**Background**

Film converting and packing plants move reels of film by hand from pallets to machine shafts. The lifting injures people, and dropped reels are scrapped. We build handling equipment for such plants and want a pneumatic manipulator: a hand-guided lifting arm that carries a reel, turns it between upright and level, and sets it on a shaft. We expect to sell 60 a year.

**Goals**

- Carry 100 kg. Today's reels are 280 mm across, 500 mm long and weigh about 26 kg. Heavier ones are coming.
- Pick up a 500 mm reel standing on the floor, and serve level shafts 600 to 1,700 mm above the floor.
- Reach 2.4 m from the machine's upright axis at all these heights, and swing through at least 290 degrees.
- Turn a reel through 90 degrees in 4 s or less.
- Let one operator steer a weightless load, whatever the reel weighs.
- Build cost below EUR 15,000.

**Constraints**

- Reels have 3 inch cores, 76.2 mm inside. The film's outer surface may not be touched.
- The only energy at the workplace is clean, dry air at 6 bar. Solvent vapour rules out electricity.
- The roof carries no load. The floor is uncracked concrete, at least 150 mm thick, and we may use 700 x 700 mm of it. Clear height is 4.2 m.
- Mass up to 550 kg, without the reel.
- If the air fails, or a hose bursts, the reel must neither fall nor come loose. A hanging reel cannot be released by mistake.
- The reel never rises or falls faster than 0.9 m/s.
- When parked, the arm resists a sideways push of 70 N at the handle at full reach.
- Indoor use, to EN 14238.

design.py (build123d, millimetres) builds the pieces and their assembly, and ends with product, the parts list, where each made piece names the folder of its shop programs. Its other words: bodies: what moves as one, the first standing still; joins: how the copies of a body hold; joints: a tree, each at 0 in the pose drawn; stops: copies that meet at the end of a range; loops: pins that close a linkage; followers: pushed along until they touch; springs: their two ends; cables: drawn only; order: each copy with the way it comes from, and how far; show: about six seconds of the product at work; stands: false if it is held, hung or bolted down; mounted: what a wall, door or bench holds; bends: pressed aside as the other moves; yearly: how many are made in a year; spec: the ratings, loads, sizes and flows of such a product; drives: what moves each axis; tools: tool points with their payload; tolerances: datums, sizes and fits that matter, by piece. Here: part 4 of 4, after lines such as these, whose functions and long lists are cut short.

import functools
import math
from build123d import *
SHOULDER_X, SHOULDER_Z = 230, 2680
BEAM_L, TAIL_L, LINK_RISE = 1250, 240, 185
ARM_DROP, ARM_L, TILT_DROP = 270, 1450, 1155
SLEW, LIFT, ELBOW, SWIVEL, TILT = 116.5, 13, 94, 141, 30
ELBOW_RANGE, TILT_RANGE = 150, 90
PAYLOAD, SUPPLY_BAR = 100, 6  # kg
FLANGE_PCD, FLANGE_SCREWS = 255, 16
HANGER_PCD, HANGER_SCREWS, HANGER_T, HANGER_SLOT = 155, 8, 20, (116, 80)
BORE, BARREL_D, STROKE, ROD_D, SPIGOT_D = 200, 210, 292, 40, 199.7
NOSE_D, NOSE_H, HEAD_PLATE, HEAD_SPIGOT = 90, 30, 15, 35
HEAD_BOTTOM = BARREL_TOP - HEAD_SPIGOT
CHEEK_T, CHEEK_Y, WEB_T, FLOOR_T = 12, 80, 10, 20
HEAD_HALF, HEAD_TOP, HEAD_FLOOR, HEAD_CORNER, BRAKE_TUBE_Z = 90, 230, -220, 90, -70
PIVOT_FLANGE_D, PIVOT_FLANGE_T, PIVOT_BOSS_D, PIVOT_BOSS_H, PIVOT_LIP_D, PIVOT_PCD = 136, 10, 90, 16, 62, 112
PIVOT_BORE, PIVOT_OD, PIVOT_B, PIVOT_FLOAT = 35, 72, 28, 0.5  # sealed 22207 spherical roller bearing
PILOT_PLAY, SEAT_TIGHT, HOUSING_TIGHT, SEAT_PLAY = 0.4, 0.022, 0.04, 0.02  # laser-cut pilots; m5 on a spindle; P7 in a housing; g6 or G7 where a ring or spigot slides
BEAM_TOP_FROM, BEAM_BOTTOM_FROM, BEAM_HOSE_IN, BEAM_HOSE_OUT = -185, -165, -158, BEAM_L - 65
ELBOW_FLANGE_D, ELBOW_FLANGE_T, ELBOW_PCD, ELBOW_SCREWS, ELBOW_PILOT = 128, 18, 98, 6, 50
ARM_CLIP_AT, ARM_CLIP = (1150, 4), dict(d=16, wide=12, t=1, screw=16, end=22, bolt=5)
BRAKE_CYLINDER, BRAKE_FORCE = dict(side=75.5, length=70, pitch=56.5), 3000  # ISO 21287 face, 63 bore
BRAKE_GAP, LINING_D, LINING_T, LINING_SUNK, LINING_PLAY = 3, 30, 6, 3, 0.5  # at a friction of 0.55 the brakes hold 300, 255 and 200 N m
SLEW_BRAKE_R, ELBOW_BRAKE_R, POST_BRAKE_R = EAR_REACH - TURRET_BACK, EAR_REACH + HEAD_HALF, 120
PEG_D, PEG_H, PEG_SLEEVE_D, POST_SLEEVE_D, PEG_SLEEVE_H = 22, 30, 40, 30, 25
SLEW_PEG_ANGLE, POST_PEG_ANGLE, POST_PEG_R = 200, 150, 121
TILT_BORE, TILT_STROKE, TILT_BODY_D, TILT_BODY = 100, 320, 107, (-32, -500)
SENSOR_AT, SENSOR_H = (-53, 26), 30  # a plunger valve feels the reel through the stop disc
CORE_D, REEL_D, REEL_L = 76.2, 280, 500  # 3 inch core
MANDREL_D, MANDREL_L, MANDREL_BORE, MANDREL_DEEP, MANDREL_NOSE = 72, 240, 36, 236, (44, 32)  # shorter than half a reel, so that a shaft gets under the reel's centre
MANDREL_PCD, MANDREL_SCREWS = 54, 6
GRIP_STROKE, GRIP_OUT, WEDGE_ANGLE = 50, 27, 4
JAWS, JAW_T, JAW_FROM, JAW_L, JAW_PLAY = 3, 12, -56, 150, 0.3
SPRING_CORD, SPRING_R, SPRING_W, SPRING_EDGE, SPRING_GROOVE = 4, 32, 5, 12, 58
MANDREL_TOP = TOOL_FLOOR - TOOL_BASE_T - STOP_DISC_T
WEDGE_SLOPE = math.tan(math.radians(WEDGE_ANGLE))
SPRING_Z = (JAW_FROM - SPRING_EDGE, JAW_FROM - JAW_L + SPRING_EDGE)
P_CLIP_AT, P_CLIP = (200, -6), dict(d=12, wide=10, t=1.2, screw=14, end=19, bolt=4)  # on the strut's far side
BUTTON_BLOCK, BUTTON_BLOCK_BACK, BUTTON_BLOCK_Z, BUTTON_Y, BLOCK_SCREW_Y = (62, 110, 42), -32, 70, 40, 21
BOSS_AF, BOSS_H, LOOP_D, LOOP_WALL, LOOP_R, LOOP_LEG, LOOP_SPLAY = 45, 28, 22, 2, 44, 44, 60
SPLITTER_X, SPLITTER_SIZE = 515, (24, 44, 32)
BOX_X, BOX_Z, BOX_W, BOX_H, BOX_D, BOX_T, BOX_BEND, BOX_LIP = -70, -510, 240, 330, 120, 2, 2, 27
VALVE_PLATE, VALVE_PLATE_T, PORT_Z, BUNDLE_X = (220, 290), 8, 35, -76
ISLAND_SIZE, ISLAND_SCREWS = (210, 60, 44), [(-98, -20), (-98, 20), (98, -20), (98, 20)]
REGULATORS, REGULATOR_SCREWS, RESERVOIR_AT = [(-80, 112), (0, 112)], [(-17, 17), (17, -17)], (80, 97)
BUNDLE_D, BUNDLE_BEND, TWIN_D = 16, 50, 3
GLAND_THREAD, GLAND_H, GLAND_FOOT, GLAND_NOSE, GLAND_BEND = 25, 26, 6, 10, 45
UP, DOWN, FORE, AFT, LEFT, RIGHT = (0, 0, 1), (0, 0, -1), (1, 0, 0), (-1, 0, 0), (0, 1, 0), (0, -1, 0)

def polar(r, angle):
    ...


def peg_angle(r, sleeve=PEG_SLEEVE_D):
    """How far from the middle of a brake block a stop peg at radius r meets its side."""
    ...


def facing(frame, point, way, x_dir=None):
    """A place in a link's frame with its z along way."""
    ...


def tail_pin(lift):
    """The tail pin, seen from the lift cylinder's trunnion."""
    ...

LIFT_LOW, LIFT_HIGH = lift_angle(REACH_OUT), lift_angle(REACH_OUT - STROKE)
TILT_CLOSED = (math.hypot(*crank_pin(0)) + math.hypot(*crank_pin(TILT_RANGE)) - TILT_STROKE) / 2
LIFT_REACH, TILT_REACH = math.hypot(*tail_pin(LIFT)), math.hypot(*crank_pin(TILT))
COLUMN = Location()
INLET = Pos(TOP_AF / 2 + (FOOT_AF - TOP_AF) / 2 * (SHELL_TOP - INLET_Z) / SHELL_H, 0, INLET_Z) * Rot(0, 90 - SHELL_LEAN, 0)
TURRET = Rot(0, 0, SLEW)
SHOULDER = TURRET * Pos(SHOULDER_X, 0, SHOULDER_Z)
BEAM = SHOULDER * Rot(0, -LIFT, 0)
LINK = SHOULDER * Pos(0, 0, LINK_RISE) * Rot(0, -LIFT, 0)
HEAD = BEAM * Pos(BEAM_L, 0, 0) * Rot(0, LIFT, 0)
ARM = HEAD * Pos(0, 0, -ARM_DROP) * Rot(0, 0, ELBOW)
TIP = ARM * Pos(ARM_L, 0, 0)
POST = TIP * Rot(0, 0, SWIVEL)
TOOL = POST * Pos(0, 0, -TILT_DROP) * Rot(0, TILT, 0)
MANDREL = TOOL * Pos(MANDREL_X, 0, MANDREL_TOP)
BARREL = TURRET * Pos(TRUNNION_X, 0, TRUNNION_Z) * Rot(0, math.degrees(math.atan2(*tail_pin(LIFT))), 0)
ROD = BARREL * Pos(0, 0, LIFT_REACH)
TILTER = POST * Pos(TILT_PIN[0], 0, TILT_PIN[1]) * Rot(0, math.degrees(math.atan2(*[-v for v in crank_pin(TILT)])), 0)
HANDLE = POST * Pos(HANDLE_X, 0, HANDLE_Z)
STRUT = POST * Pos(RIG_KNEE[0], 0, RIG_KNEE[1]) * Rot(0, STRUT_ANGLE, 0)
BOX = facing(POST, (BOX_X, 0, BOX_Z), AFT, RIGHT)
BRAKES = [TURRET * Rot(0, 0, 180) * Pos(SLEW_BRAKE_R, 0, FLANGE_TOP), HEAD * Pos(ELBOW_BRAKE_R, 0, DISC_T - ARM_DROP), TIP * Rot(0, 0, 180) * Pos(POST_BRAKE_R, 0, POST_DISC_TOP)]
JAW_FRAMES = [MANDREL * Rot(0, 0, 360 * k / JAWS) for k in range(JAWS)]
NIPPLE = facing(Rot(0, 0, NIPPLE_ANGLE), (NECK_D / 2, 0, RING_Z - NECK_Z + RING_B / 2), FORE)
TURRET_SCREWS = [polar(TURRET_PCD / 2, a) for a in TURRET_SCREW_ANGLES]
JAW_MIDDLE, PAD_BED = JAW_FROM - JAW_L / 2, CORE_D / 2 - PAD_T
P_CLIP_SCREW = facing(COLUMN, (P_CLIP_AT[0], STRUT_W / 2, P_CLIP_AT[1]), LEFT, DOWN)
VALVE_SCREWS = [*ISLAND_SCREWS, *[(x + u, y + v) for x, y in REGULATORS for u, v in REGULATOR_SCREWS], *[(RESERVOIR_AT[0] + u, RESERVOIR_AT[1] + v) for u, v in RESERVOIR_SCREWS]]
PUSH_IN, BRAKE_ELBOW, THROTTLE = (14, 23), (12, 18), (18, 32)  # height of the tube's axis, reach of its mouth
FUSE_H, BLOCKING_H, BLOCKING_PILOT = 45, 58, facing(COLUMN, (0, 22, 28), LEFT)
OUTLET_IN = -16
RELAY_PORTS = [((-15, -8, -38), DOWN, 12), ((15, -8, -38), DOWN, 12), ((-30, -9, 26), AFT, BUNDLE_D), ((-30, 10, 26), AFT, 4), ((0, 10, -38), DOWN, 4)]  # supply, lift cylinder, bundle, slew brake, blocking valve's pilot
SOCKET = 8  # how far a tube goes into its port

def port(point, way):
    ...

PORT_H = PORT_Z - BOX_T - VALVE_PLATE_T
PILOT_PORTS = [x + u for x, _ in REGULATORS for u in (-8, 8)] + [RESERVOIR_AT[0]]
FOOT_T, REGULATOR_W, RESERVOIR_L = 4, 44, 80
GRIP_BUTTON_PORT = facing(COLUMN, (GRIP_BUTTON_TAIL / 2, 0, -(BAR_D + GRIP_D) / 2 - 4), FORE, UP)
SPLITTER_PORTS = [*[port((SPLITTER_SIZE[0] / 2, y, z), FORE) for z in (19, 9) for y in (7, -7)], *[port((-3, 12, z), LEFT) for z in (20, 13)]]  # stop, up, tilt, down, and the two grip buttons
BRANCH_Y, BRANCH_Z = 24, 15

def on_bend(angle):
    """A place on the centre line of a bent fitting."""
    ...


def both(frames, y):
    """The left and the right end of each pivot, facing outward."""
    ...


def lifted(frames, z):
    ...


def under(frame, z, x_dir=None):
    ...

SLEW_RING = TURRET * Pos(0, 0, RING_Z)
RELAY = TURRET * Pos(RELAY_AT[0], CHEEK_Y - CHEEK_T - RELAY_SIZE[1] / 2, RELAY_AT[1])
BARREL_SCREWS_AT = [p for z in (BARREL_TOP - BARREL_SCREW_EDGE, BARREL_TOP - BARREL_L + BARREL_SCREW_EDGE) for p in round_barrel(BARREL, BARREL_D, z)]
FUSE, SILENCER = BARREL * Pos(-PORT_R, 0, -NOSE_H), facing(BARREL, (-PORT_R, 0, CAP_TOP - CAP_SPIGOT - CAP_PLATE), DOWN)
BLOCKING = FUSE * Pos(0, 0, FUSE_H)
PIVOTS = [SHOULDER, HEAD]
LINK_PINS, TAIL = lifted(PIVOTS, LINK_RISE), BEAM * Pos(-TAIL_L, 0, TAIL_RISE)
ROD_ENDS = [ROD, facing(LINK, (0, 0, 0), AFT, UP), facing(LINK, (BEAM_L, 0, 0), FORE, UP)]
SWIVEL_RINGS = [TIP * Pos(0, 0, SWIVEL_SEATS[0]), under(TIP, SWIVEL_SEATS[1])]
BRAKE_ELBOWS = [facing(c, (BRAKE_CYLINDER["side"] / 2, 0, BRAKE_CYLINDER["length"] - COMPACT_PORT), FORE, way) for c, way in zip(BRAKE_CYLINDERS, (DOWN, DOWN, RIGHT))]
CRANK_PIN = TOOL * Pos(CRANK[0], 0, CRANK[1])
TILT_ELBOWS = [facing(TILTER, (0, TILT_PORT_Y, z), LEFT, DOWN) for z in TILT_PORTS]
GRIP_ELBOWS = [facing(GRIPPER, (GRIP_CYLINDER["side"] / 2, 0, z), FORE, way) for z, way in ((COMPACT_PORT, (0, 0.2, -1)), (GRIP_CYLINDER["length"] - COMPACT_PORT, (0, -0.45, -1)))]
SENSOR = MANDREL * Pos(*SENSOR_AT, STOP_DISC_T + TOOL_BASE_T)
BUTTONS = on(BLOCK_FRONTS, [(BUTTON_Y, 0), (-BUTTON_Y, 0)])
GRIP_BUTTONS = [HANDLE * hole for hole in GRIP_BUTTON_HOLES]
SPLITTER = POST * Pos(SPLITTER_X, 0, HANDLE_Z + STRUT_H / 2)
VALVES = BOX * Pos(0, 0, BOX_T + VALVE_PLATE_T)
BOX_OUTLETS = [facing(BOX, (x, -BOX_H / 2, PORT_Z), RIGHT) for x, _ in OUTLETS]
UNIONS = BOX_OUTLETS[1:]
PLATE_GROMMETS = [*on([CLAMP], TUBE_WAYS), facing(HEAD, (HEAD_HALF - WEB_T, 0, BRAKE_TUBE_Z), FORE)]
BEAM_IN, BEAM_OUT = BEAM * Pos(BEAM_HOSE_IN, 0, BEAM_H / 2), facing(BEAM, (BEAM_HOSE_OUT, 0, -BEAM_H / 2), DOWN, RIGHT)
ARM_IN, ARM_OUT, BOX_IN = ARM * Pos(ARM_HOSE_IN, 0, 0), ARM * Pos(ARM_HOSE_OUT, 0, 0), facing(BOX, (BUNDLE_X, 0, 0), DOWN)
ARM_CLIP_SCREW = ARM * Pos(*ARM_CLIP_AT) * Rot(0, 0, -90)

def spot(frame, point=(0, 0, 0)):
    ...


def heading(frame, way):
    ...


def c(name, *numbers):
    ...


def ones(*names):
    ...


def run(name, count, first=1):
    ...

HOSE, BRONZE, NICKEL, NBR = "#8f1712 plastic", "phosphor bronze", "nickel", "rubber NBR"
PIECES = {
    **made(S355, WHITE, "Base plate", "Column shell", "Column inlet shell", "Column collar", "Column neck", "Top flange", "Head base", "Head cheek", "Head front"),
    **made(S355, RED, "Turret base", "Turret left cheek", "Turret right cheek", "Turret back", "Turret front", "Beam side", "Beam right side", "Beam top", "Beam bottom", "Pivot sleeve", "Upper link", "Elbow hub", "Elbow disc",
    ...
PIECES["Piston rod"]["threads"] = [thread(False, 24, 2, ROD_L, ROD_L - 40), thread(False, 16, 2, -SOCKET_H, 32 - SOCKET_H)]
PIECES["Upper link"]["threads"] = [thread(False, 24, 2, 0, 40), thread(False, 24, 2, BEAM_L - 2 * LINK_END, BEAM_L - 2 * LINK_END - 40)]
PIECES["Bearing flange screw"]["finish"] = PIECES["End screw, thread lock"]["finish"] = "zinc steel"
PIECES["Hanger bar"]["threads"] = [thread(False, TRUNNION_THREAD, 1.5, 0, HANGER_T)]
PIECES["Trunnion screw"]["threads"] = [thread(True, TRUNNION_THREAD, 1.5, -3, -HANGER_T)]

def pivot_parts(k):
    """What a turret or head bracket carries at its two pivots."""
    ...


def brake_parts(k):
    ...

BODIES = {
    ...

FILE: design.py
    "head": [*ones("Head base", "Head front", "Head brake ear", "Elbow spindle", "Elbow collar", "Elbow cone spacer", "Elbow tab washer", "Elbow nut"), *c("Small plate grommet", 6), *run("Head cheek", 2), *run("Elbow screw", ELBOW_SCREWS), *run("Elbow bearing cone", 2),
             *run("Head link boss", 2), *c("Block pin", 3, 4), *pivot_parts(2), *brake_parts(2)],
    "arm": [*ones("Elbow hub", "Elbow disc", "Arm saddle", "Outer arm", "Arm cap", "Arm rib", "Swivel plate", "Swivel housing", "Swivel ear", "Elbow seal", "Elbow cover", "Swivel seal", "Swivel cover", "Elbow gland", "Arm clip", "Arm clip screw"), *c("Bent gland", 2),
            *run("Elbow bearing cup", 2), *run("Swivel bearing cup", 2), *run("Swivel spacer", 4), *run("Swivel screw", 4), *c("Stop peg", 1, 2), *c("Stop sleeve", 2, 3), *brake_parts(3)],
    "post": [*ones("Swivel spindle", "Swivel cone spacer", "Swivel tab washer", "Swivel nut", "Post disc", "Post tube", "Cylinder lug", "Lug bush", "Fork bridge", "Tilt pin", "Clamp plate", "Outrigger strut", "Outrigger foot", "Tube plug", "Handle mount", "Handle bar",
                   "Handle rail", "Tube splitter", "Box body", "Box cover", "Valve plate", "Valve island", "Pilot reservoir", "Large grommet", "Large plate grommet", "Straight gland", "P-clip", "P-clip screw", "Stop valve", "Post stop sleeve"), *c("Stop peg", 3),
             *[copy for name in ("Swivel bearing cone", "Fork plate", "Circlip", "Outrigger U-bolt", "Outrigger plate", "Button block", "Set screw", "Hand grip", "Loop boss", "Handle loop", "Loop screw", "Loop pin", "Splitter screw",
                                 "Grip button", "Box spacer", "Box U-bolt", "Balance regulator") for copy in run(name, 2)],
             *[copy for name in ("Post screw", "Button block screw", "Clinch nut", "Cover screw") for copy in run(name, 4)], *run("Button valve", 3),
             *[copy for name in ("Bulkhead union", "Bulkhead nut", "Small plate grommet") for copy in run(name, len(UNIONS))],
             *run("U-bolt washer", 8), *run("U-bolt nut", 8), *run("Valve screw", len(VALVE_SCREWS))],
    "tilt barrel": [*ones("Tilt cylinder", "Clevis pin"), *run("Throttle elbow", 2), *c("Circlip", 3, 4)],
    "tilt piston": ones("Tilt rod", "Tilt rod nut", "Tilt rod end"),
    "tilt head": [*ones("Tilt base", "Crank pin", "Tilt rod end ball", "Stop disc", "Mandrel body", "Grip cylinder", "Reel sensor"), *run("Tilt plate", 2), *run("Tilt bush", 2), *run("Crank spacer", 2), *c("Circlip", 5, 6),
                  *run("Mandrel screw", MANDREL_SCREWS), *run("Grip screw", 4), *run("Push-in elbow", 2), *run("Jaw ring", 2)],
    "wedge": [*ones("Grip rod", "Draw bolt"), *run("Wedge spacer", 2), *run("Wedge cone", 2)],
    **{f"jaw {k}": [*c("Jaw", k), *c("Jaw pad", k)] for k in (1, 2, 3)},
    **{f"plunger {k}": [*c("Brake rod", k), *c("Brake plunger", k), *c("Brake lining", k)] for k in (1, 2, 3)},
    "reel": ones("Film reel"),
}


# ---------------------------------------------------------------- joins
def joined(how, firsts, seconds):
    return [[a, b, how] for a in firsts for b in seconds]


def paired(how, firsts, seconds):
    return [[a, b, how] for a, b in zip(firsts, seconds)]


SHELLS, TURRET_CHEEKS = ones("Column shell", "Column inlet shell"), ones("Turret left cheek", "Turret right cheek")
JOINS = [  # welds are MAG fillets and butt seams, made before the powder coat
    *joined("weld", SHELLS, ones("Base plate", "Column collar")), [*SHELLS, "weld"], ["Column collar-1", "Column neck-1", "weld"],
    *joined("weld", run("Hanger bar", 2), ones("Hanger plate")), *paired("weld", [*ones("Column stop peg"), *run("Stop peg", 3)], ones("Top flange", "Elbow disc", "Elbow disc", "Post disc")),
    *joined("weld", TURRET_CHEEKS, ones("Turret base", "Turret back", "Turret front")), *joined("weld", ones("Turret back"), ones("Turret base", "Turret brake ear")),
    *paired("weld", [*run("Turret link boss", 2), *run("Head link boss", 2)], [*TURRET_CHEEKS, *run("Head cheek", 2)]),
    *joined("weld", ones("Beam side", "Beam right side"), [*ones("Beam top", "Beam bottom"), *run("Pivot sleeve", 2)]),
    *joined("weld", run("Head cheek", 2), ones("Head base", "Head front")), *joined("weld", ones("Head front"), ones("Head base", "Head brake ear")),
    *joined("weld", ones("Outer arm"), ones("Arm saddle", "Elbow disc", "Arm cap", "Arm rib", "Swivel plate")), *joined("weld", ones("Elbow hub"), ones("Arm saddle", "Elbow disc")),
    *joined("weld", ones("Post tube"), ones("Post disc", "Cylinder lug", "Fork bridge")), ["Cylinder lug-1", "Post disc-1", "weld"], *joined("weld", run("Fork plate", 2), ones("Fork bridge")),
    *joined("weld", run("Tilt plate", 2), ones("Tilt base")),
    *joined("weld", run("Outrigger plate", 2), ones("Clamp plate", "Outrigger strut")), *joined("weld", ones("Outrigger foot"), ones("Outrigger strut", "Handle mount")),
    *joined("weld", run("Handle loop", 2), run("Loop boss", 2)),
    *joined("press", [*run("Trunnion bush", 2), *ones("Rod bush")], ones("Cylinder head")), ["Lug bush-1", "Cylinder lug-1", "press"],
    ["Head O-ring-1", "Cylinder head-1", "press"], ["Piston seal-1", "Piston-1", "press"],  # these are stretched into their grooves by hand
    *paired("press", [*run("Stop sleeve", 3), *ones("Post stop sleeve")], [*ones("Column stop peg"), *run("Stop peg", 3)]), *joined("press", run("Hand grip", 2), ones("Handle bar")),  # stretched on
    *paired("press", run("Loop pin", 2), run("Loop boss", 2)), *joined("press", run("Loop pin", 2), ones("Handle bar")),
    *paired("press", run("Tilt bush", 2), run("Tilt plate", 2)),
    *joined("press", c("Block pin", 1, 2), ones("Turret brake ear", "Brake block")), *joined("press", c("Block pin", 3, 4), ["Head brake ear-1", "Brake block-2"]),
    *joined("press", [*run("Elbow bearing cup", 2), *ones("Elbow seal", "Elbow cover")], ones("Elbow hub")),
    *joined("press", [*run("Swivel bearing cup", 2), *ones("Swivel seal", "Swivel cover")], ones("Swivel housing")),
    ["Elbow bearing cone-1", "Elbow spindle-1", "press"],
    *joined("press", run("Clinch nut", 4), ones("Box body")), ["Tube plug-1", "Outrigger strut-1", "press"],
    *paired("glue", run("Stroke buffer", 2), ones("Cylinder head", "Cylinder cap")), *paired("glue", run("Brake lining", 3), run("Brake plunger", 3)), ["Handle rail-1", "Handle bar-1", "glue"],
    *paired("glue", run("Jaw pad", JAWS), run("Jaw", JAWS)),
]


# ---------------------------------------------------------------- joints
def joint(name, kind, base, moves, frame, way, *span, **words):
    return {"name": name, "type": kind, "on": base, "moves": moves, "at": spot(frame), "axis": heading(frame, way), **({"range": [round(v, 2) for v in span]} if span else {}), **words}


def loop(first, second, frame):
    return {"between": [first, second], "at": spot(frame), "axis": heading(frame, LEFT)}


def stroke(lift):
    return round(LIFT_REACH - math.hypot(*tail_pin(lift)), 2)


SLEW_SPAN = (SLEW_PEG_ANGLE - 180 + peg_angle(SLEW_BRAKE_R) - SLEW, SLEW_PEG_ANGLE + 180 - peg_angle(SLEW_BRAKE_R) - SLEW)
LIFT_SPAN, ELBOW_SPAN = (stroke(LIFT_LOW), stroke(LIFT_HIGH)), (-ELBOW_RANGE - ELBOW, ELBOW_RANGE - ELBOW)
SWIVEL_SPAN = (180 - POST_PEG_ANGLE + peg_angle(POST_PEG_R, POST_SLEEVE_D) - SWIVEL, 540 - POST_PEG_ANGLE - peg_angle(POST_PEG_R, POST_SLEEVE_D) - SWIVEL)
GRIP_TRAVEL = (GRIP_OUT - GRIP_STROKE, GRIP_OUT)  # with a reel on, its core stops the jaws before the stroke ends, so that they keep pressing
JOINTS = [
    # slew, elbow and swivel are pushed round by hand while air holds their spring brakes off
    joint("slew", "hinge", "column", "turret", SLEW_RING, UP, *SLEW_SPAN, holds_by="hand"),
    # the hinges without a range swing only as far as their cylinder's stroke: the shoulder from 35 degrees down to 40 up, which is 1520 mm of lift
    joint("shoulder", "hinge", "turret", "beam", SHOULDER, RIGHT),
    joint("level", "hinge", "beam", "head", HEAD, LEFT),
    joint("link", "hinge", "turret", "link", LINK, RIGHT),
    joint("trunnion", "hinge", "turret", "lift barrel", BARREL, LEFT),
    joint("lift", "slide", "lift barrel", "lift piston", BARREL, DOWN, *LIFT_SPAN),
    joint("elbow", "hinge", "head", "arm", ARM, UP, *ELBOW_SPAN, holds_by="hand"),
    joint("swivel", "hinge", "arm", "post", SWIVEL_RINGS[0], UP, *SWIVEL_SPAN, holds_by="hand"),
    joint("tilt", "hinge", "post", "tilt head", TOOL, LEFT, -TILT, TILT_RANGE - TILT),
    joint("clevis", "hinge", "post", "tilt barrel", TILTER, LEFT),
    joint("tilt stroke", "slide", "tilt barrel", "tilt piston", TILTER, DOWN, TILT_CLOSED - TILT_REACH, TILT_CLOSED + TILT_STROKE - TILT_REACH),
    joint("grip", "slide", "tilt head", "wedge", MANDREL, UP, *GRIP_TRAVEL),
    *[joint(f"jaw {k}", "slide", "tilt head", f"jaw {k}", frame * Pos(CORE_D / 2, 0, JAW_MIDDLE), FORE, *[v * WEDGE_SLOPE for v in GRIP_TRAVEL]) for k, frame in enumerate(JAW_FRAMES, 1)],
    *[joint(f"{axis} brake", "slide", body, f"plunger {k}", frame, DOWN, 0, BRAKE_GAP) for k, (axis, body, frame) in enumerate(zip(("slew", "elbow", "swivel"), ("turret", "head", "arm"), BRAKES), 1)],
    joint("reel", "slide", "tilt head", "reel", MANDREL, DOWN, 0, MANDREL_L + 10, comes_out=True, holds_by=["Jaw pad-1", "Film reel-1"]),  # all three pads hold it, and it comes off only once the grip lets go
]
STOPS = [{"joint": name, "at": round(at, 2), "between": [sleeve, f"Brake block-{block}"]} for name, span, sleeves, block in
         (("slew", SLEW_SPAN, c("Stop sleeve", 1, 1), 1), ("elbow", ELBOW_SPAN, c("Stop sleeve", 2, 3), 2), ("swivel", SWIVEL_SPAN, c("Post stop sleeve", 1, 1), 3)) for at, sleeve in zip(span, sleeves)]
STOPS += [{"joint": "lift", "at": round(at, 2), "between": ["Piston-1", f"Stroke buffer-{k}"]} for k, at in enumerate(LIFT_SPAN, 1)]

LIFT_FORCE = round(SUPPLY_BAR / 10 * math.pi / 4 * (BORE**2 - ROD_D**2), -2)  # 18 kN on the tail, 4.3 kN m at the shoulder
DRIVES = [
    {"joint": "lift", "by": ["Lift barrel-1", "Piston-1"], "rated": LIFT_FORCE, "peak": LIFT_FORCE, "speed": 150},  # the exhaust throttles set that speed: 0.8 m/s at the reel
    {"joint": "tilt", "by": ["Tilt cylinder-1", "Tilt rod-1"], "rated": 600, "peak": 630, "speed": 30},
    {"joint": "grip", "by": ["Grip cylinder-1", "Grip rod-1"], "rated": 1750, "peak": 1750, "speed": 50},
    *[{"joint": f"{axis} brake", "by": [f"Brake cylinder-{k}", f"Brake rod-{k}"], "rated": BRAKE_FORCE, "peak": BRAKE_FORCE, "speed": 50} for k, axis in enumerate(("slew", "elbow", "swivel"), 1)],
]


# ---------------------------------------------------------------- order of assembly
def put(copies, frame=COLUMN, way=UP, travel=60, **words):
    return {"put": copies, "from": heading(frame, way), "travel": travel, **words}


def each(name, places, travel, first=1, way=UP):
    """One step a copy, each along its own axis."""
    return [put(c(name, k), place, way, travel) for k, place in enumerate(places, first)]


def group(name, first, *steps):
    return {"group": name, "steps": [{"put": first}, *steps]}


def brake_unit(k):
    frame = BRAKES[k - 1]
    return group(f"brake {k}", [*c("Brake cylinder", k), *c("Brake rod", k)], put(c("Brake plunger", k), way=DOWN, travel=20), put(c("Brake lining", k), way=DOWN, travel=10),
                 put([*c("Brake elbow", k), *c("Vent plug", k)], frame, FORE, 15))


def brake_steps(k):
    return [put(c("Brake block", k), BRAKES[k - 1], FORE, 90), put(run("Block pin", 2, 2 * k - 1), travel=45), brake_unit(k), put([f"@brake {k}"], travel=60), put(run("Brake screw", 4, 4 * k - 3), travel=105)]


def pivot_steps(k):
    frame = PIVOTS[k - 1]
    steps = [put(c("Pivot shaft", k), frame, LEFT, 180)]
    for n, way in ((2 * k - 1, LEFT), (2 * k, RIGHT)):
        steps += [group(f"flange {n}", c("Bearing flange", n), put([*c("Pivot bearing outer ring", n), *c("Pivot bearing inner ring", n)], frame, (0, -way[1], 0), 30)), put([f"@flange {n}"], frame, way, 40),
                  put(run("Bearing flange screw", 4, 4 * n - 3), frame, way, 25), put(c("End washer", n), frame, way, 15), put(c("End screw, thread lock", n), frame, way, 35)]
    return steps


def link_pin_steps(k):
    return [put(c("Link pin", k), TURRET, RIGHT, 170), put(c("Pin keeper", k), TURRET, RIGHT, 10), put(run("Keeper screw, thread lock", 2, 2 * k - 1), TURRET, RIGHT, 20)]


def pin_steps(pin, clips, frame, travel):
    return [put(ones(pin), frame, RIGHT, travel), put(clips[:1], frame, LEFT, 10), put(clips[1:], frame, RIGHT, 10)]


def bearing(name, k):
    return [f"{name} bearing cup-{k}", f"{name} bearing cone-{k}"]


def rod_end_unit(k):
    return group(f"rod end {k}", [*c("Rod end", k), *c("Rod end ball", k)], put(c("Rod end nut", k), ROD_ENDS[k - 1], DOWN, 50))


# Each weldment is bored, reamed and coated before the bushes, bearings and rubber parts of its group go in.
# The neck is turned with its collar on, before the shells; the elbow hub is bored before its tube is welded on.
ORDER = [
    {"put": ones("Base plate")},
    put(ones("Column shell"), way=AFT, travel=200), put(ones("Column inlet shell"), way=FORE, travel=200), group("neck", ones("Column collar"), put(ones("Column neck"), travel=20)), put(["@neck"], travel=20),
    put(ones("Grease nipple"), NIPPLE, UP, 10),
    put(run("Anchor stud", 4), travel=30), put(run("Anchor washer", 4), travel=40), put(run("Anchor nut", 4), travel=40),
    group("piston", ones("Piston rod"), put(ones("Rod O-ring"), ROD, DOWN, 20), put(ones("Piston"), ROD, DOWN, 30), put(ones("Piston washer"), ROD, DOWN, 10), put(ones("Piston screw"), ROD, DOWN, 50),
          put(ones("Piston seal"), ROD, UP, 30), put(ones("Guide ring"), ROD, DOWN, 25)),
    group("cap", ones("Cylinder cap"), put(c("Stroke buffer", 2), ROD, UP, 10), put(ones("Silencer"), ROD, DOWN, 15)),
    group("lift cylinder", ones("Cylinder head"), put(ones("Rod bush"), ROD, UP, 45), put(ones("Rod seal"), ROD, DOWN, 25), put(ones("Head O-ring"), ROD, DOWN, 20), *each("Trunnion bush", both([BARREL], 0), 20),
          put(ones("Stroke buffer"), ROD, DOWN, 10), put(["@piston"], ROD, DOWN, 650), put(ones("Lift barrel"), ROD, DOWN, 330), put(["@cap"], ROD, DOWN, 40),
          *each("Barrel screw, thread lock", BARREL_SCREWS_AT, 25), put(ones("Hose-break valve"), ROD, UP, 20), put(ones("Blocking valve"), ROD, UP, 20)),
    group("hanger", ones("Hanger plate"), put(run("Hanger bar", 2), way=DOWN, travel=20)),
    group("slew unit", ones("Slew hub"), put(ones("Slew bearing outer ring", "Slew bearing inner ring"), way=DOWN, travel=30), put(["@hanger"], way=DOWN, travel=20), put(run("Hanger screw", HANGER_SCREWS), way=DOWN, travel=35),
          put(["@lift cylinder"], ROD, DOWN, 600), *each("Trunnion screw", both([BARREL], 0), 35)),
    {"put": ["@slew unit"], "path": [[0, 0, 45], spot(TURRET, (-8, 0, 0)), [round(800 * v, 2) for v in heading(ROD, UP)]]},
    put(ones("Service unit"), INLET, UP, 30), put(run("Service unit screw", 2), INLET, UP, 15),  # the hoses go in with the slew unit; the coil's end is drawn out through the inlet, and plugged into the service unit outside
    group("top flange", ones("Top flange"), put(ones("Column stop peg"), travel=15), put(ones("Stop sleeve"), travel=30)),
    put(["@top flange"], travel=300), put(run("Top flange screw", FLANGE_SCREWS), travel=35),
    group("turret", ones("Turret base"), put(TURRET_CHEEKS, travel=20), put(ones("Turret back"), TURRET, AFT, 20), put(ones("Turret front"), TURRET, FORE, 60), put(ones("Turret brake ear"), TURRET, AFT, 20),
          put(run("Turret link boss", 2), travel=80)),
    put(["@turret"], travel=260), put(run("Turret screw", len(TURRET_SCREWS)), travel=40), group("relay", ones("Relay valve"), put(c("Silencer", 2), travel=15)),
    put(["@relay"], travel=300), put(run("Relay screw", 2), TURRET, LEFT, 25), *brake_steps(1),
    rod_end_unit(1),
    group("beam", ones("Beam bottom"), put(ones("Beam side"), BEAM, LEFT, 30), put(run("Pivot sleeve", 2), BEAM, RIGHT, 140), put(ones("Beam right side"), BEAM, RIGHT, 60), put(ones("Beam top"), BEAM, UP, 20),
          put(["@rod end 1"], ROD, DOWN, 110), put(run("Tail spacer", 2), BEAM, AFT, 90), *pin_steps("Tail pin", run("Tail circlip", 2), BEAM, 120), put(ones("Bent gland"), BEAM, UP, 15), put(ones("Branch gland"), BEAM, DOWN, 15)),
    {"put": ["@beam"], "path": [[round(45 * v, 2) for v in heading(ROD, UP)], spot(TURRET, (450, 0, 0))]}, *pivot_steps(1),  # the piston rod is then turned onto its rod end with a tommy bar
    group("elbow spindle", ones("Elbow spindle"), put(ones("Elbow collar"), way=DOWN, travel=150), put(ones("Elbow seal"), way=DOWN, travel=150), put(ones("Elbow bearing cone"), way=DOWN, travel=135)),  # on the press
    group("head", ones("Head base"), put(run("Head cheek", 2), travel=20), put(ones("Head front"), HEAD, FORE, 20), put(ones("Head brake ear"), HEAD, FORE, 20), put(run("Head link boss", 2), travel=80),
          put(c("Small plate grommet", 6), HEAD, FORE, 20), put(["@elbow spindle"], way=DOWN, travel=20), *[{"put": [screw], "path": [[0, 0, 60], [round(160 * v, 2) for v in heading(HEAD, AFT)]]} for screw in run("Elbow screw", ELBOW_SCREWS)]),
    put(["@head"], HEAD, FORE, 180), *pivot_steps(2),
    rod_end_unit(2), rod_end_unit(3), group("link", ones("Upper link"), put(["@rod end 2"], LINK, AFT, 45), put(["@rod end 3"], LINK, FORE, 45)),
    put(["@link"], travel=110), *link_pin_steps(1), *link_pin_steps(2),
    group("arm", ones("Elbow hub"), put(ones("Arm saddle"), ARM, FORE, 30), put(ones("Elbow disc"), travel=20), put(run("Stop peg", 2), travel=15),
          put(ones("Outer arm"), ARM, FORE, 110), put(ones("Arm cap"), ARM, FORE, 10), put(ones("Arm rib"), travel=10), put(ones("Swivel plate"), way=DOWN, travel=10),
          put(ones("Elbow bearing cup"), travel=45), put(c("Elbow bearing cup", 2), way=DOWN, travel=55), put(c("Stop sleeve", 2, 3), travel=30), put([*c("Bent gland", 2), *ones("Elbow gland")], travel=15),
          put(ones("Arm clip"), travel=10), put(ones("Arm clip screw"), travel=12)),
    put(["@arm"], way=DOWN, travel=190),  # the hub is drawn up the last 10 mm, and a 2 mm horseshoe shim under the spindle's flange seats the seal
    put(ones("Elbow cone spacer"), way=DOWN, travel=125), put(c("Elbow bearing cone", 2), way=DOWN, travel=55),
    put(ones("Elbow tab washer"), way=DOWN, travel=35), put(ones("Elbow nut"), way=DOWN, travel=35), put(ones("Elbow cover"), way=DOWN, travel=15),  # a tab is bent only once its nut is set
    *brake_steps(2),
    brake_unit(3), group("swivel brake", ones("Swivel ear"), put(["@brake 3"], way=DOWN, travel=20), put(c("Brake block", 3), way=DOWN, travel=60), put(run("Brake screw", 4, 9), travel=105)),
    group("swivel", ones("Swivel housing"), put(ones("Swivel bearing cup"), travel=50), put(bearing("Swivel", 2), way=DOWN, travel=40), put(ones("Swivel seal"), way=DOWN, travel=15), put(["@swivel brake"], way=DOWN, travel=130),
          put(ones("Swivel spindle"), way=DOWN, travel=140), put(ones("Swivel cone spacer"), travel=105), put(ones("Swivel bearing cone"), travel=50),
          put(ones("Swivel tab washer"), travel=30), put(ones("Swivel nut"), travel=30), put(ones("Swivel cover"), travel=15), put(run("Swivel spacer", 4), travel=10)),
    put(["@swivel"], way=DOWN, travel=30), put(run("Swivel screw", 4), travel=110),
    group("post", ones("Post tube"), put(ones("Post disc"), travel=10), put(ones("Cylinder lug"), POST, FORE, 110), put(ones("Fork bridge"), way=DOWN, travel=10), put(run("Fork plate", 2), way=DOWN, travel=10),
          put(c("Stop peg", 3), travel=15), put(ones("Lug bush"), POST, RIGHT, 25), put(ones("Post stop sleeve"), travel=30)),
    put(["@post"], way=DOWN, travel=50), *[{"put": c("Post screw", *pair), "path": [[0, 0, -25], [round(80 * v, 2) for v in heading(POST, side)]]} for pair, side in (((1, 2), RIGHT), ((3, 4), LEFT))],
    group("wedge", ones("Draw bolt"), *[put(c(name, k), TOOL, UP, 230) for k in (2, 1) for name in ("Wedge cone", "Wedge spacer")]),
    group("tilt base", ones("Tilt base"), put(run("Tilt plate", 2), TOOL, UP, 10), *each("Tilt bush", both([TOOL], 0), 15)),
    group("grip cylinder", ones("Grip cylinder", "Grip rod"), put(run("Push-in elbow", 2), TOOL, AFT, 15), put(["@wedge"], TOOL, DOWN, 20)),
    group("tilt head", ones("Mandrel body"), put(ones("Stop disc"), TOOL, UP, 25), put(["@tilt base"], TOOL, UP, 25), put(run("Mandrel screw", MANDREL_SCREWS), TOOL, UP, 40),
          put(ones("Reel sensor"), TOOL, UP, 25), put(["@grip cylinder"], TOOL, UP, 500), put(run("Grip screw", 4), TOOL, UP, 115), *each("Jaw", JAW_FRAMES, 30, way=FORE), *each("Jaw pad", JAW_FRAMES, 10, way=FORE),
          put(ones("Jaw ring"), TOOL, DOWN, 260), put(c("Jaw ring", 2), TOOL, DOWN, 130)),
    put(["@tilt head"], POST, FORE, 120), *pin_steps("Tilt pin", c("Circlip", 1, 2), POST, 140),
    group("outrigger", ones("Clamp plate"), put(run("Outrigger plate", 2), POST, FORE, 10), put(ones("Outrigger strut"), STRUT, FORE, 70), put(ones("Outrigger foot"), POST, FORE, 30), put(ones("Handle mount"), POST, FORE, 10),
          put(ones("Tube plug"), STRUT, AFT, 20), put(ones("Tube splitter"), travel=10), put(run("Splitter screw", 2), travel=12), put(ones("P-clip"), POST, LEFT, 10), put(ones("P-clip screw"), POST, LEFT, 12),
          put([*ones("Large plate grommet"), *run("Small plate grommet", len(UNIONS))], POST, FORE, 15)),
    put(["@outrigger"], POST, FORE, 20), put(run("Outrigger U-bolt", 2), POST, AFT, 115), put(run("U-bolt washer", 4), POST, FORE, 20), put(run("U-bolt nut", 4), POST, FORE, 20),
    put(run("Box U-bolt", 2), POST, FORE, 145),
    group("tilt cylinder", ones("Tilt cylinder", "Tilt rod"), put(ones("Tilt rod nut"), TILTER, DOWN, 50), put(ones("Tilt rod end", "Tilt rod end ball"), TILTER, DOWN, 40), put(run("Throttle elbow", 2), TILTER, LEFT, 15)),
    put(["@tilt cylinder"], TILTER * Rot(0, 7, 0), UP, 330, turn={"at": spot(CRANK_PIN), "axis": heading(POST, LEFT), "angle": 7}),
    *pin_steps("Clevis pin", c("Circlip", 3, 4), POST, 70), put(run("Crank spacer", 2), TOOL, FORE, 70), *pin_steps("Crank pin", c("Circlip", 5, 6), POST, 120),
    *[group(f"buttons {k}", c("Button block", k), put(run("Button valve", k, k), POST, FORE, 70)) for k in (1, 2)],
    group("loops", ones("Loop boss"), *each("Handle loop", [HANDLE * Rot(0, 0, s * LOOP_SPLAY) for s in (1, -1)], 20, way=FORE), put(c("Loop boss", 2), way=DOWN, travel=40)),
    group("handle", ones("Handle bar"), put(["@buttons 1"], travel=250), put(["@buttons 2"], way=DOWN, travel=250), put(run("Set screw", 2), POST, AFT, 25), put(ones("Hand grip"), travel=210), put(c("Hand grip", 2), way=DOWN, travel=210),
          put(run("Grip button", 2), POST, RIGHT, 55), put(ones("Handle rail"), POST, FORE, 30)),
    put(["@handle"], POST, FORE, 20), put(run("Button block screw", 4), POST, FORE, 75), put(ones("Stop valve"), POST, FORE, 70), put(["@loops"], POST, FORE, 90), put(ones("Loop screw"), travel=45), put(c("Loop screw", 2), way=DOWN, travel=45),
    put(ones("Loop pin"), travel=45), put(c("Loop pin", 2), way=DOWN, travel=45),
    group("box", ones("Box body"), put(run("Clinch nut", 4), BOX, DOWN, 10), put([*ones("Large grommet"), *run("Bulkhead union", len(UNIONS))], way=DOWN, travel=25), put(run("Bulkhead nut", len(UNIONS)), travel=25),
          put(ones("Valve plate"), BOX, FORE, 240), put(ones("Straight gland"), BOX, DOWN, 15)),
    put(run("Box spacer", 2), BOX, UP, 60), put(["@box"], BOX, UP, 35),
    put(run("U-bolt washer", 4, 5), BOX, UP, 20), put(run("U-bolt nut", 4, 5), BOX, UP, 20), put([*ones("Valve island", "Pilot reservoir"), *run("Balance regulator", 2)], BOX, UP, 120),
    put(run("Valve screw", len(VALVE_SCREWS)), BOX, UP, 125), put(ones("Box cover"), BOX, UP, 125), put(run("Cover screw", 4), BOX, UP, 12),
    put(ones("Film reel"), TOOL, DOWN, MANDREL_L + 10),
]


# ---------------------------------------------------------------- hoses
def way(body, frame, *points):
    return [(body, Vector(spot(frame, p)), None) for p in points]


def along(body, *frames):
    """Points at which the hose lies along each frame's z."""
    return [(body, Vector(spot(frame)), Vector(heading(frame, UP))) for frame in frames]


def hose(d, *stretches, finish=HOSE):
    """A smooth run through the points of each stretch."""
    marks = [mark for stretch in stretches for mark in stretch]
    legs = [b - a for (_, a, _), (_, b, _) in zip(marks, marks[1:])]
    free = [legs[0], *[a.normalized() * b.length + b.normalized() * a.length for a, b in zip(legs, legs[1:])], legs[-1]]
    tangents = [t if held is None else held * held.dot(t) for (_, _, held), t in zip(marks, free)]
    return {"d": d, "finish": finish, "through": [[body, [round(v, 2) for v in p], [round(v, 4) for v in t.normalized()]] for (body, p, _), t in zip(marks, tangents)]}


def socket(body, frame, lead=8, deep=SOCKET):
    """Out of a port whose mouth is the frame's origin."""
    return along(body, frame * Pos(0, 0, -deep), frame * Pos(0, 0, lead))


def relay_port(k):
    return RELAY * port(*RELAY_PORTS[k][:2])


def mouth(elbow, high, reach):
    return facing(elbow, (reach, 0, high), FORE)


def bent(body, fitting):
    """Out through a swept fitting."""
    return along(body, fitting * Pos(0, 0, -10), fitting * on_bend(0), fitting * on_bend(GLAND_BEND), fitting * on_bend(GLAND_BEND) * Pos(0, 0, GLAND_NOSE))


def turn_up(body, fitting, side):
    """The quarter turn under a fitting, from the run that comes from its +x or -x side."""
    return along(body, facing(fitting, (side * BUNDLE_BEND, 0, -10 - BUNDLE_BEND), FORE))


def clipped(body, place, d, t, screw, wide, **_):
    return along(body, *[facing(place, (-screw, y, d / 2 + t), LEFT) for y in (wide, -wide)])


def branch(fitting):
    return fitting * port((0, -BRANCH_Y, BRANCH_Z), RIGHT)


def outlet(k):
    return along("post", *lifted([BOX_OUTLETS[k]], (ISLAND_SIZE[1] - BOX_H) / 2 - SOCKET), *lifted([BOX_OUTLETS[k]], 22))


def through_plate(k):
    return along("post", *[PLATE_GROMMETS[k] * Pos(0, 0, z) for z in (-8, WEB_T + 4)])


COIL_R, COIL_Z, COIL_RISE, COIL_ANGLES = 98, 2082, 6, range(60, 1021, 60)  # the supply hose winds and unwinds as the turret slews
COIL = [way("column" if k < 9 else "turret", COLUMN, (*polar(COIL_R, a), COIL_Z + COIL_RISE * k))[0] for k, a in enumerate(COIL_ANGLES)]
BEAM_RUN = -34  # height of the bundle under the pivot sleeve
BLUE = "#2a5fb0 plastic"

# The bundle is a spiral wrap round an 8 mm supply tube and up to four of 4 mm: the balance pilot and a release tube for each brake.
# The handle's 12 mm multi-tube has seven tubes of 3 mm, the reel sensor's 8 mm sleeve and each twin tube two. Each is drawn as one hose
# The loops stand out sideways far enough for the whole range of elbow, swivel and tilt
HOSES = [
    hose(12, socket("column", under(INLET, OUTLET_IN), 0), way("column", COLUMN, (90, 17, COIL_Z - 2)), COIL, way("turret", TURRET, (-78, -30, 2194), (-68, -34, 2204), (-40, -16, 2254), (-44, 14, 2330)), socket("turret", relay_port(0))[::-1], finish="black plastic"),
    hose(12, socket("turret", relay_port(1)), way("turret", TURRET, (-23, 36, 2340), (-27, 24, 2262), (-46, 12, 2170)), socket("lift barrel", BLOCKING * Pos(0, 0, BLOCKING_H), 12)[::-1], finish="black plastic"),
    hose(4, socket("turret", relay_port(4)), way("turret", TURRET, (-40, 34, 2335), (-42, 17, 2262), (-56, 36, 2160), (-62, 54, 2095)), socket("lift barrel", BLOCKING * BLOCKING_PILOT, 10)[::-1], finish=BLUE),
    hose(4, socket("turret", relay_port(3)), way("turret", TURRET, (-130, 54, 2472), (-195, 36, 2478), (-230, 6, 2445)), socket("turret", mouth(BRAKE_ELBOWS[0], *BRAKE_ELBOW))[::-1]),
    hose(BUNDLE_D, socket("turret", relay_port(2), 20), way("turret", TURRET, (-150, 34, 2474), (-235, 20, 2500), (-328, 10, 2550), (-360, 0, 2640), (-309, 0, 2747), (-206, 0, 2804), (-100, 0, 2790)),
         bent("beam", BEAM_IN)[::-1], way("beam", BEAM, (BEAM_HOSE_IN + 30, 0, -14), (-60, 0, BEAM_RUN), (0, 0, BEAM_RUN), (60, 0, BEAM_RUN), (BEAM_HOSE_OUT - 200, 0, 10)),
         turn_up("beam", BEAM_OUT * Rot(0, 0, 90), 1), socket("beam", BEAM_OUT, GLAND_H, 10),
         way("head", HEAD, (-70, 9, -157), (-185, 70, -178), (-315, 165, -140), (-455, 285, -55)), way("arm", HEAD, (-515, 385, 10), (-475, 445, 42), (-365, 445, 10), (-270, 400, -75)),
         bent("arm", ARM_IN)[::-1], turn_up("arm", ARM_IN, 1), turn_up("arm", ARM_OUT, -1), bent("arm", ARM_OUT), along("arm", facing(ARM, (1360, 0, 64), AFT)), way("arm", ARM, (1260, 10, 38)), clipped("arm", ARM_CLIP_SCREW, **ARM_CLIP),
         way("arm", ARM, (1050, 42, 10), (970, 66, -45), (885, 20, -140)), way("post", ARM, (820, -85, -230)), way("post", POST, (265, 525, -320), (115, 300, -405), (70, 130, -470)),
         socket("post", BOX_IN, GLAND_H + 10, BOX_T + VALVE_PLATE_T + SOCKET)[::-1]),
    hose(4, socket("beam", branch(BEAM_OUT)), way("head", HEAD, (25, 8, -72), (58, 8, -107), (25, 0, -142), (-8, -8, -107), (25, -6, -72), (HEAD_HALF - 20, 0, BRAKE_TUBE_Z), (HEAD_HALF + 10, 0, BRAKE_TUBE_Z), (175, 0, BRAKE_TUBE_Z - 8)),
         socket("head", mouth(BRAKE_ELBOWS[1], *BRAKE_ELBOW), 40)[::-1]),
    hose(4, socket("arm", branch(ARM_OUT)), way("arm", TIP, (-45, -56, -10), (-105, -62, -110), (-155, -58, -185)), socket("arm", mouth(BRAKE_ELBOWS[2], *BRAKE_ELBOW))[::-1]),
    hose(8, outlet(5), way("post", POST, (-98, 93, -765), (-50, 96, -830)), through_plate(5), way("post", POST, (150, 98, -840), (196, 98, -760), (192, 76, -500)), socket("tilt barrel", mouth(TILT_ELBOWS[0], *THROTTLE))[::-1]),
    hose(8, outlet(4), way("post", POST, (-98, 67, -765), (-50, 71, -830)), through_plate(4), way("post", POST, (120, 71, -868), (175, 69, -872)), socket("tilt barrel", mouth(TILT_ELBOWS[1], *THROTTLE))[::-1]),
    hose(8, outlet(3), way("post", POST, (-100, 44, -780), (-55, 68, -852)), through_plate(3), way("post", POST, (100, 95, -876), (108, 155, -890), (75, 225, -925), (35, 238, -1005), (50, 150, -1075), (72, 55, -1100)),
         socket("tilt head", SENSOR * Pos(0, 0, SENSOR_H), 20)[::-1], finish=BLUE),
    hose(8, outlet(2), way("post", POST, (-112, 30, -785), (-70, 88, -866)), through_plate(2), way("post", POST, (89, 130, -880), (62, 200, -915), (25, 212, -995), (40, 130, -1058), (52, 25, -1075), (66, -22, -1125)),
         socket("tilt head", mouth(GRIP_ELBOWS[1], *PUSH_IN), 20)[::-1], finish="black plastic"),
    hose(8, outlet(1), way("post", POST, (-116, 8, -795), (-74, 84, -886)), through_plate(1), way("post", POST, (87, 130, -910), (52, 182, -945), (25, 182, -1000), (50, 112, -1025), (80, 40, -1035), (110, 13, -1075)),
         socket("tilt head", mouth(GRIP_ELBOWS[0], *PUSH_IN), 20)[::-1], finish="black plastic"),
    hose(12, outlet(0), way("post", POST, (-106, -24, -805), (-68, 54, -888)), through_plate(0), way("post", POST, (150, 50, -892), (270, 42, -892), (335, 42, -930)),
         clipped("post", STRUT * P_CLIP_SCREW, **P_CLIP), way("post", STRUT, (310, 32, 28), (380, 10, 44)), socket("post", SPLITTER * Pos(0, 0, SPLITTER_SIZE[2]), 8)[::-1]),
    *[hose(TWIN_D, socket("post", SPLITTER * mouth_, 1), way("post", HANDLE, *points), socket("post", under(button, -BUTTON_BLOCK[0]), 1)[::-1], finish=BLUE)
      for mouth_, button, points in zip(SPLITTER_PORTS, BUTTONS, ([(-53, 24, 54)], [(-53, -24, 54)], [(-54, 27, 20), (-53, 38, -48)], [(-54, -27, 20), (-53, -38, -48)]))],
    *[hose(TWIN_D, socket("post", SPLITTER * mouth_, 6), way("post", HANDLE, (-80, 50, 37 + 12 * s), (-52, 60, 90 * s), (-8, 30, 140 * s)), socket("post", button * GRIP_BUTTON_PORT, 30)[::-1], finish=BLUE)
      for mouth_, button, s in zip(SPLITTER_PORTS[4:], GRIP_BUTTONS, (1, -1))],

    *[hose(4, way("post", VALVES, (x, ISLAND_SIZE[1] / 2 - SOCKET, PORT_H), (x, end + SOCKET, PORT_H)), finish=BLUE)
      for x, end in zip(PILOT_PORTS, [REGULATORS[0][1] - REGULATOR_W / 2] * 4 + [RESERVOIR_AT[1] - RESERVOIR_L / 2])],
]

SET_DOWN, DRAWN_OUT = [round(math.degrees(math.asin((z + REEL_L - MANDREL_TOP + TILT_DROP + ARM_DROP - SHOULDER_Z) / BEAM_L)), 1) for z in (3, MANDREL_L + 3)]  # the reel stands on the floor

product = {
    "name": "Pneumatic column manipulator with tilting reel mandrel",
    "yearly": 60,
    "pieces": PIECES,
    "bodies": BODIES,
    "joins": JOINS,
    "joints": JOINTS,
    "stops": STOPS,
    "loops": [loop("link", "head", LINK_PINS[1]), loop("lift piston", "beam", TAIL), loop("tilt piston", "tilt head", CRANK_PIN)],
    "followers": [{"joint": f"jaw {k}", "between": [f"Jaw-{k}", "Wedge cone-1"], "toward": -1} for k in (1, 2, 3)],
    "springs": [{"copy": f"Jaw ring-{k}", "from": ["jaw 1", spot(JAW_FRAMES[0], (SPRING_R, 0, z))], "to": [f"jaw {k + 1}", spot(JAW_FRAMES[k], (SPRING_R, 0, z))]} for k, z in enumerate(SPRING_Z, 1)],
    "bends": [[ring, jaw] for ring in run("Jaw ring", 2) for jaw in run("Jaw", JAWS)],
    "drives": DRIVES,
    "tools": [{"on": "Mandrel body-1", "at": spot(MANDREL, (0, 0, -REEL_L / 2)), "payload_kg": PAYLOAD}],
    # The machine runs on air alone: no electrics, no boards. One rail: the shop's air at 6 bar, 200 normal litres a cycle.
    # Lockable shut-off valve, filter and regulator -> 12 mm hose, coiled in the column -> relay valve -> the bundle's 8 mm tube -> valve island.
    # Lift: relay valve -> 12 mm hose -> blocking valve -> hose-break valve -> rod side of the cylinder. The relay copies the balance pilot, a 4 mm tube from the island.
    #   The throttles on the relay's exhaust and on the cylinder's cap hold the arm to 0.8 m/s, down and up. A burst lift hose shuts the hose-break valve.
    # Release: the island feeds one 4 mm tube to each brake while the stop valve's signal is live. The slew brake's tube also opens the blocking valve,
    #   through the relay's minimum-pressure valve, which shuts when the balance pilot falls under 2 bar (the empty arm needs 2.7).
    #   So the stop valve, which also parks, a cut bundle or handle tube, or a dead rail sets all three brakes and locks the air in the lift; a cut pilot locks the lift.
    #   The island's check valves then hold tilt and grip, each on two 8 mm tubes.
    # Balance: the up and down buttons fill and vent the pilot reservoir between the two regulators' pressures, empty arm and full load, so any reel is balanced from the handle.
    #   Up has air only while the grip is shut and the reel sensor is pressed; without a reel the pilot falls back to the empty arm's pressure.
    # Grip: both grip buttons, pressed together, shut or open it. It opens only while the pilot is down at the empty arm's pressure and the release tubes are live:
    #   that is, once the reel stands on something. The third button valve tilts. Every command is a pressure, so a lost tube commands nothing.
    "cables": HOSES,
    "order": ORDER,
    "show": [
        {"move": {"lift": stroke(LIFT + 8), "tilt": TILT_RANGE - TILT}, "seconds": 2},
        {"move": {"slew": 40, "elbow": -35, "swivel": 55, "tilt": 15}, "seconds": 1.5},
        {"move": {"lift": stroke(SET_DOWN), "tilt": -TILT}, "seconds": 1.5},
        {"move": {"grip": GRIP_TRAVEL[0]}, "seconds": 0.5},
        {"move": {"lift": stroke(DRAWN_OUT), "reel": MANDREL_L}, "seconds": 0.8},
        {"move": {"slew brake": BRAKE_GAP, "elbow brake": BRAKE_GAP, "swivel brake": BRAKE_GAP}, "seconds": 0.2},
    ],
    "tolerances": {  # the main pivots carry a reversing load, so their fits are held close
        **{name: {"general": "ISO 2768-mK", "features": [{"at": [0, 0, CHEEK_T / 2], "d": PIVOT_BOSS_D, "size": "H7"}]} for name in ("Turret left cheek", "Turret right cheek", "Head cheek")},
        "Bearing flange": {"general": "ISO 2768-mK", "features": [{"at": [(PIVOT_BOSS_D - SEAT_PLAY) / 2, 0, -CHEEK_T / 2], "size": "h6"}]},
        "Pivot shaft": {"general": "ISO 2768-mK", "features": [{"at": [(PIVOT_BORE - SEAT_PLAY) / 2, 0, 0], "size": "h6"}]},
    },
    "stands": False,
    "mounted": ["Base plate-1", *run("Anchor stud", 4)],
    "spec": {
        "grams": 430000,
        "flows": [{"of": "air", "bar": SUPPLY_BAR, "in": spot(BLOCKING, (0, 0, BLOCKING_H - 3)), "out": spot(FUSE, (0, 0, HEAD_BOTTOM + NOSE_H - 3)), "bore": 8}],
        "loads": [{"on": "Mandrel body-1", "newtons": 9.81 * PAYLOAD, "way": [0, 0, -1], "at": spot(MANDREL, (0, 0, -REEL_L / 2))}, {"in": "Lift barrel-1", "bar": SUPPLY_BAR}],
    },
}
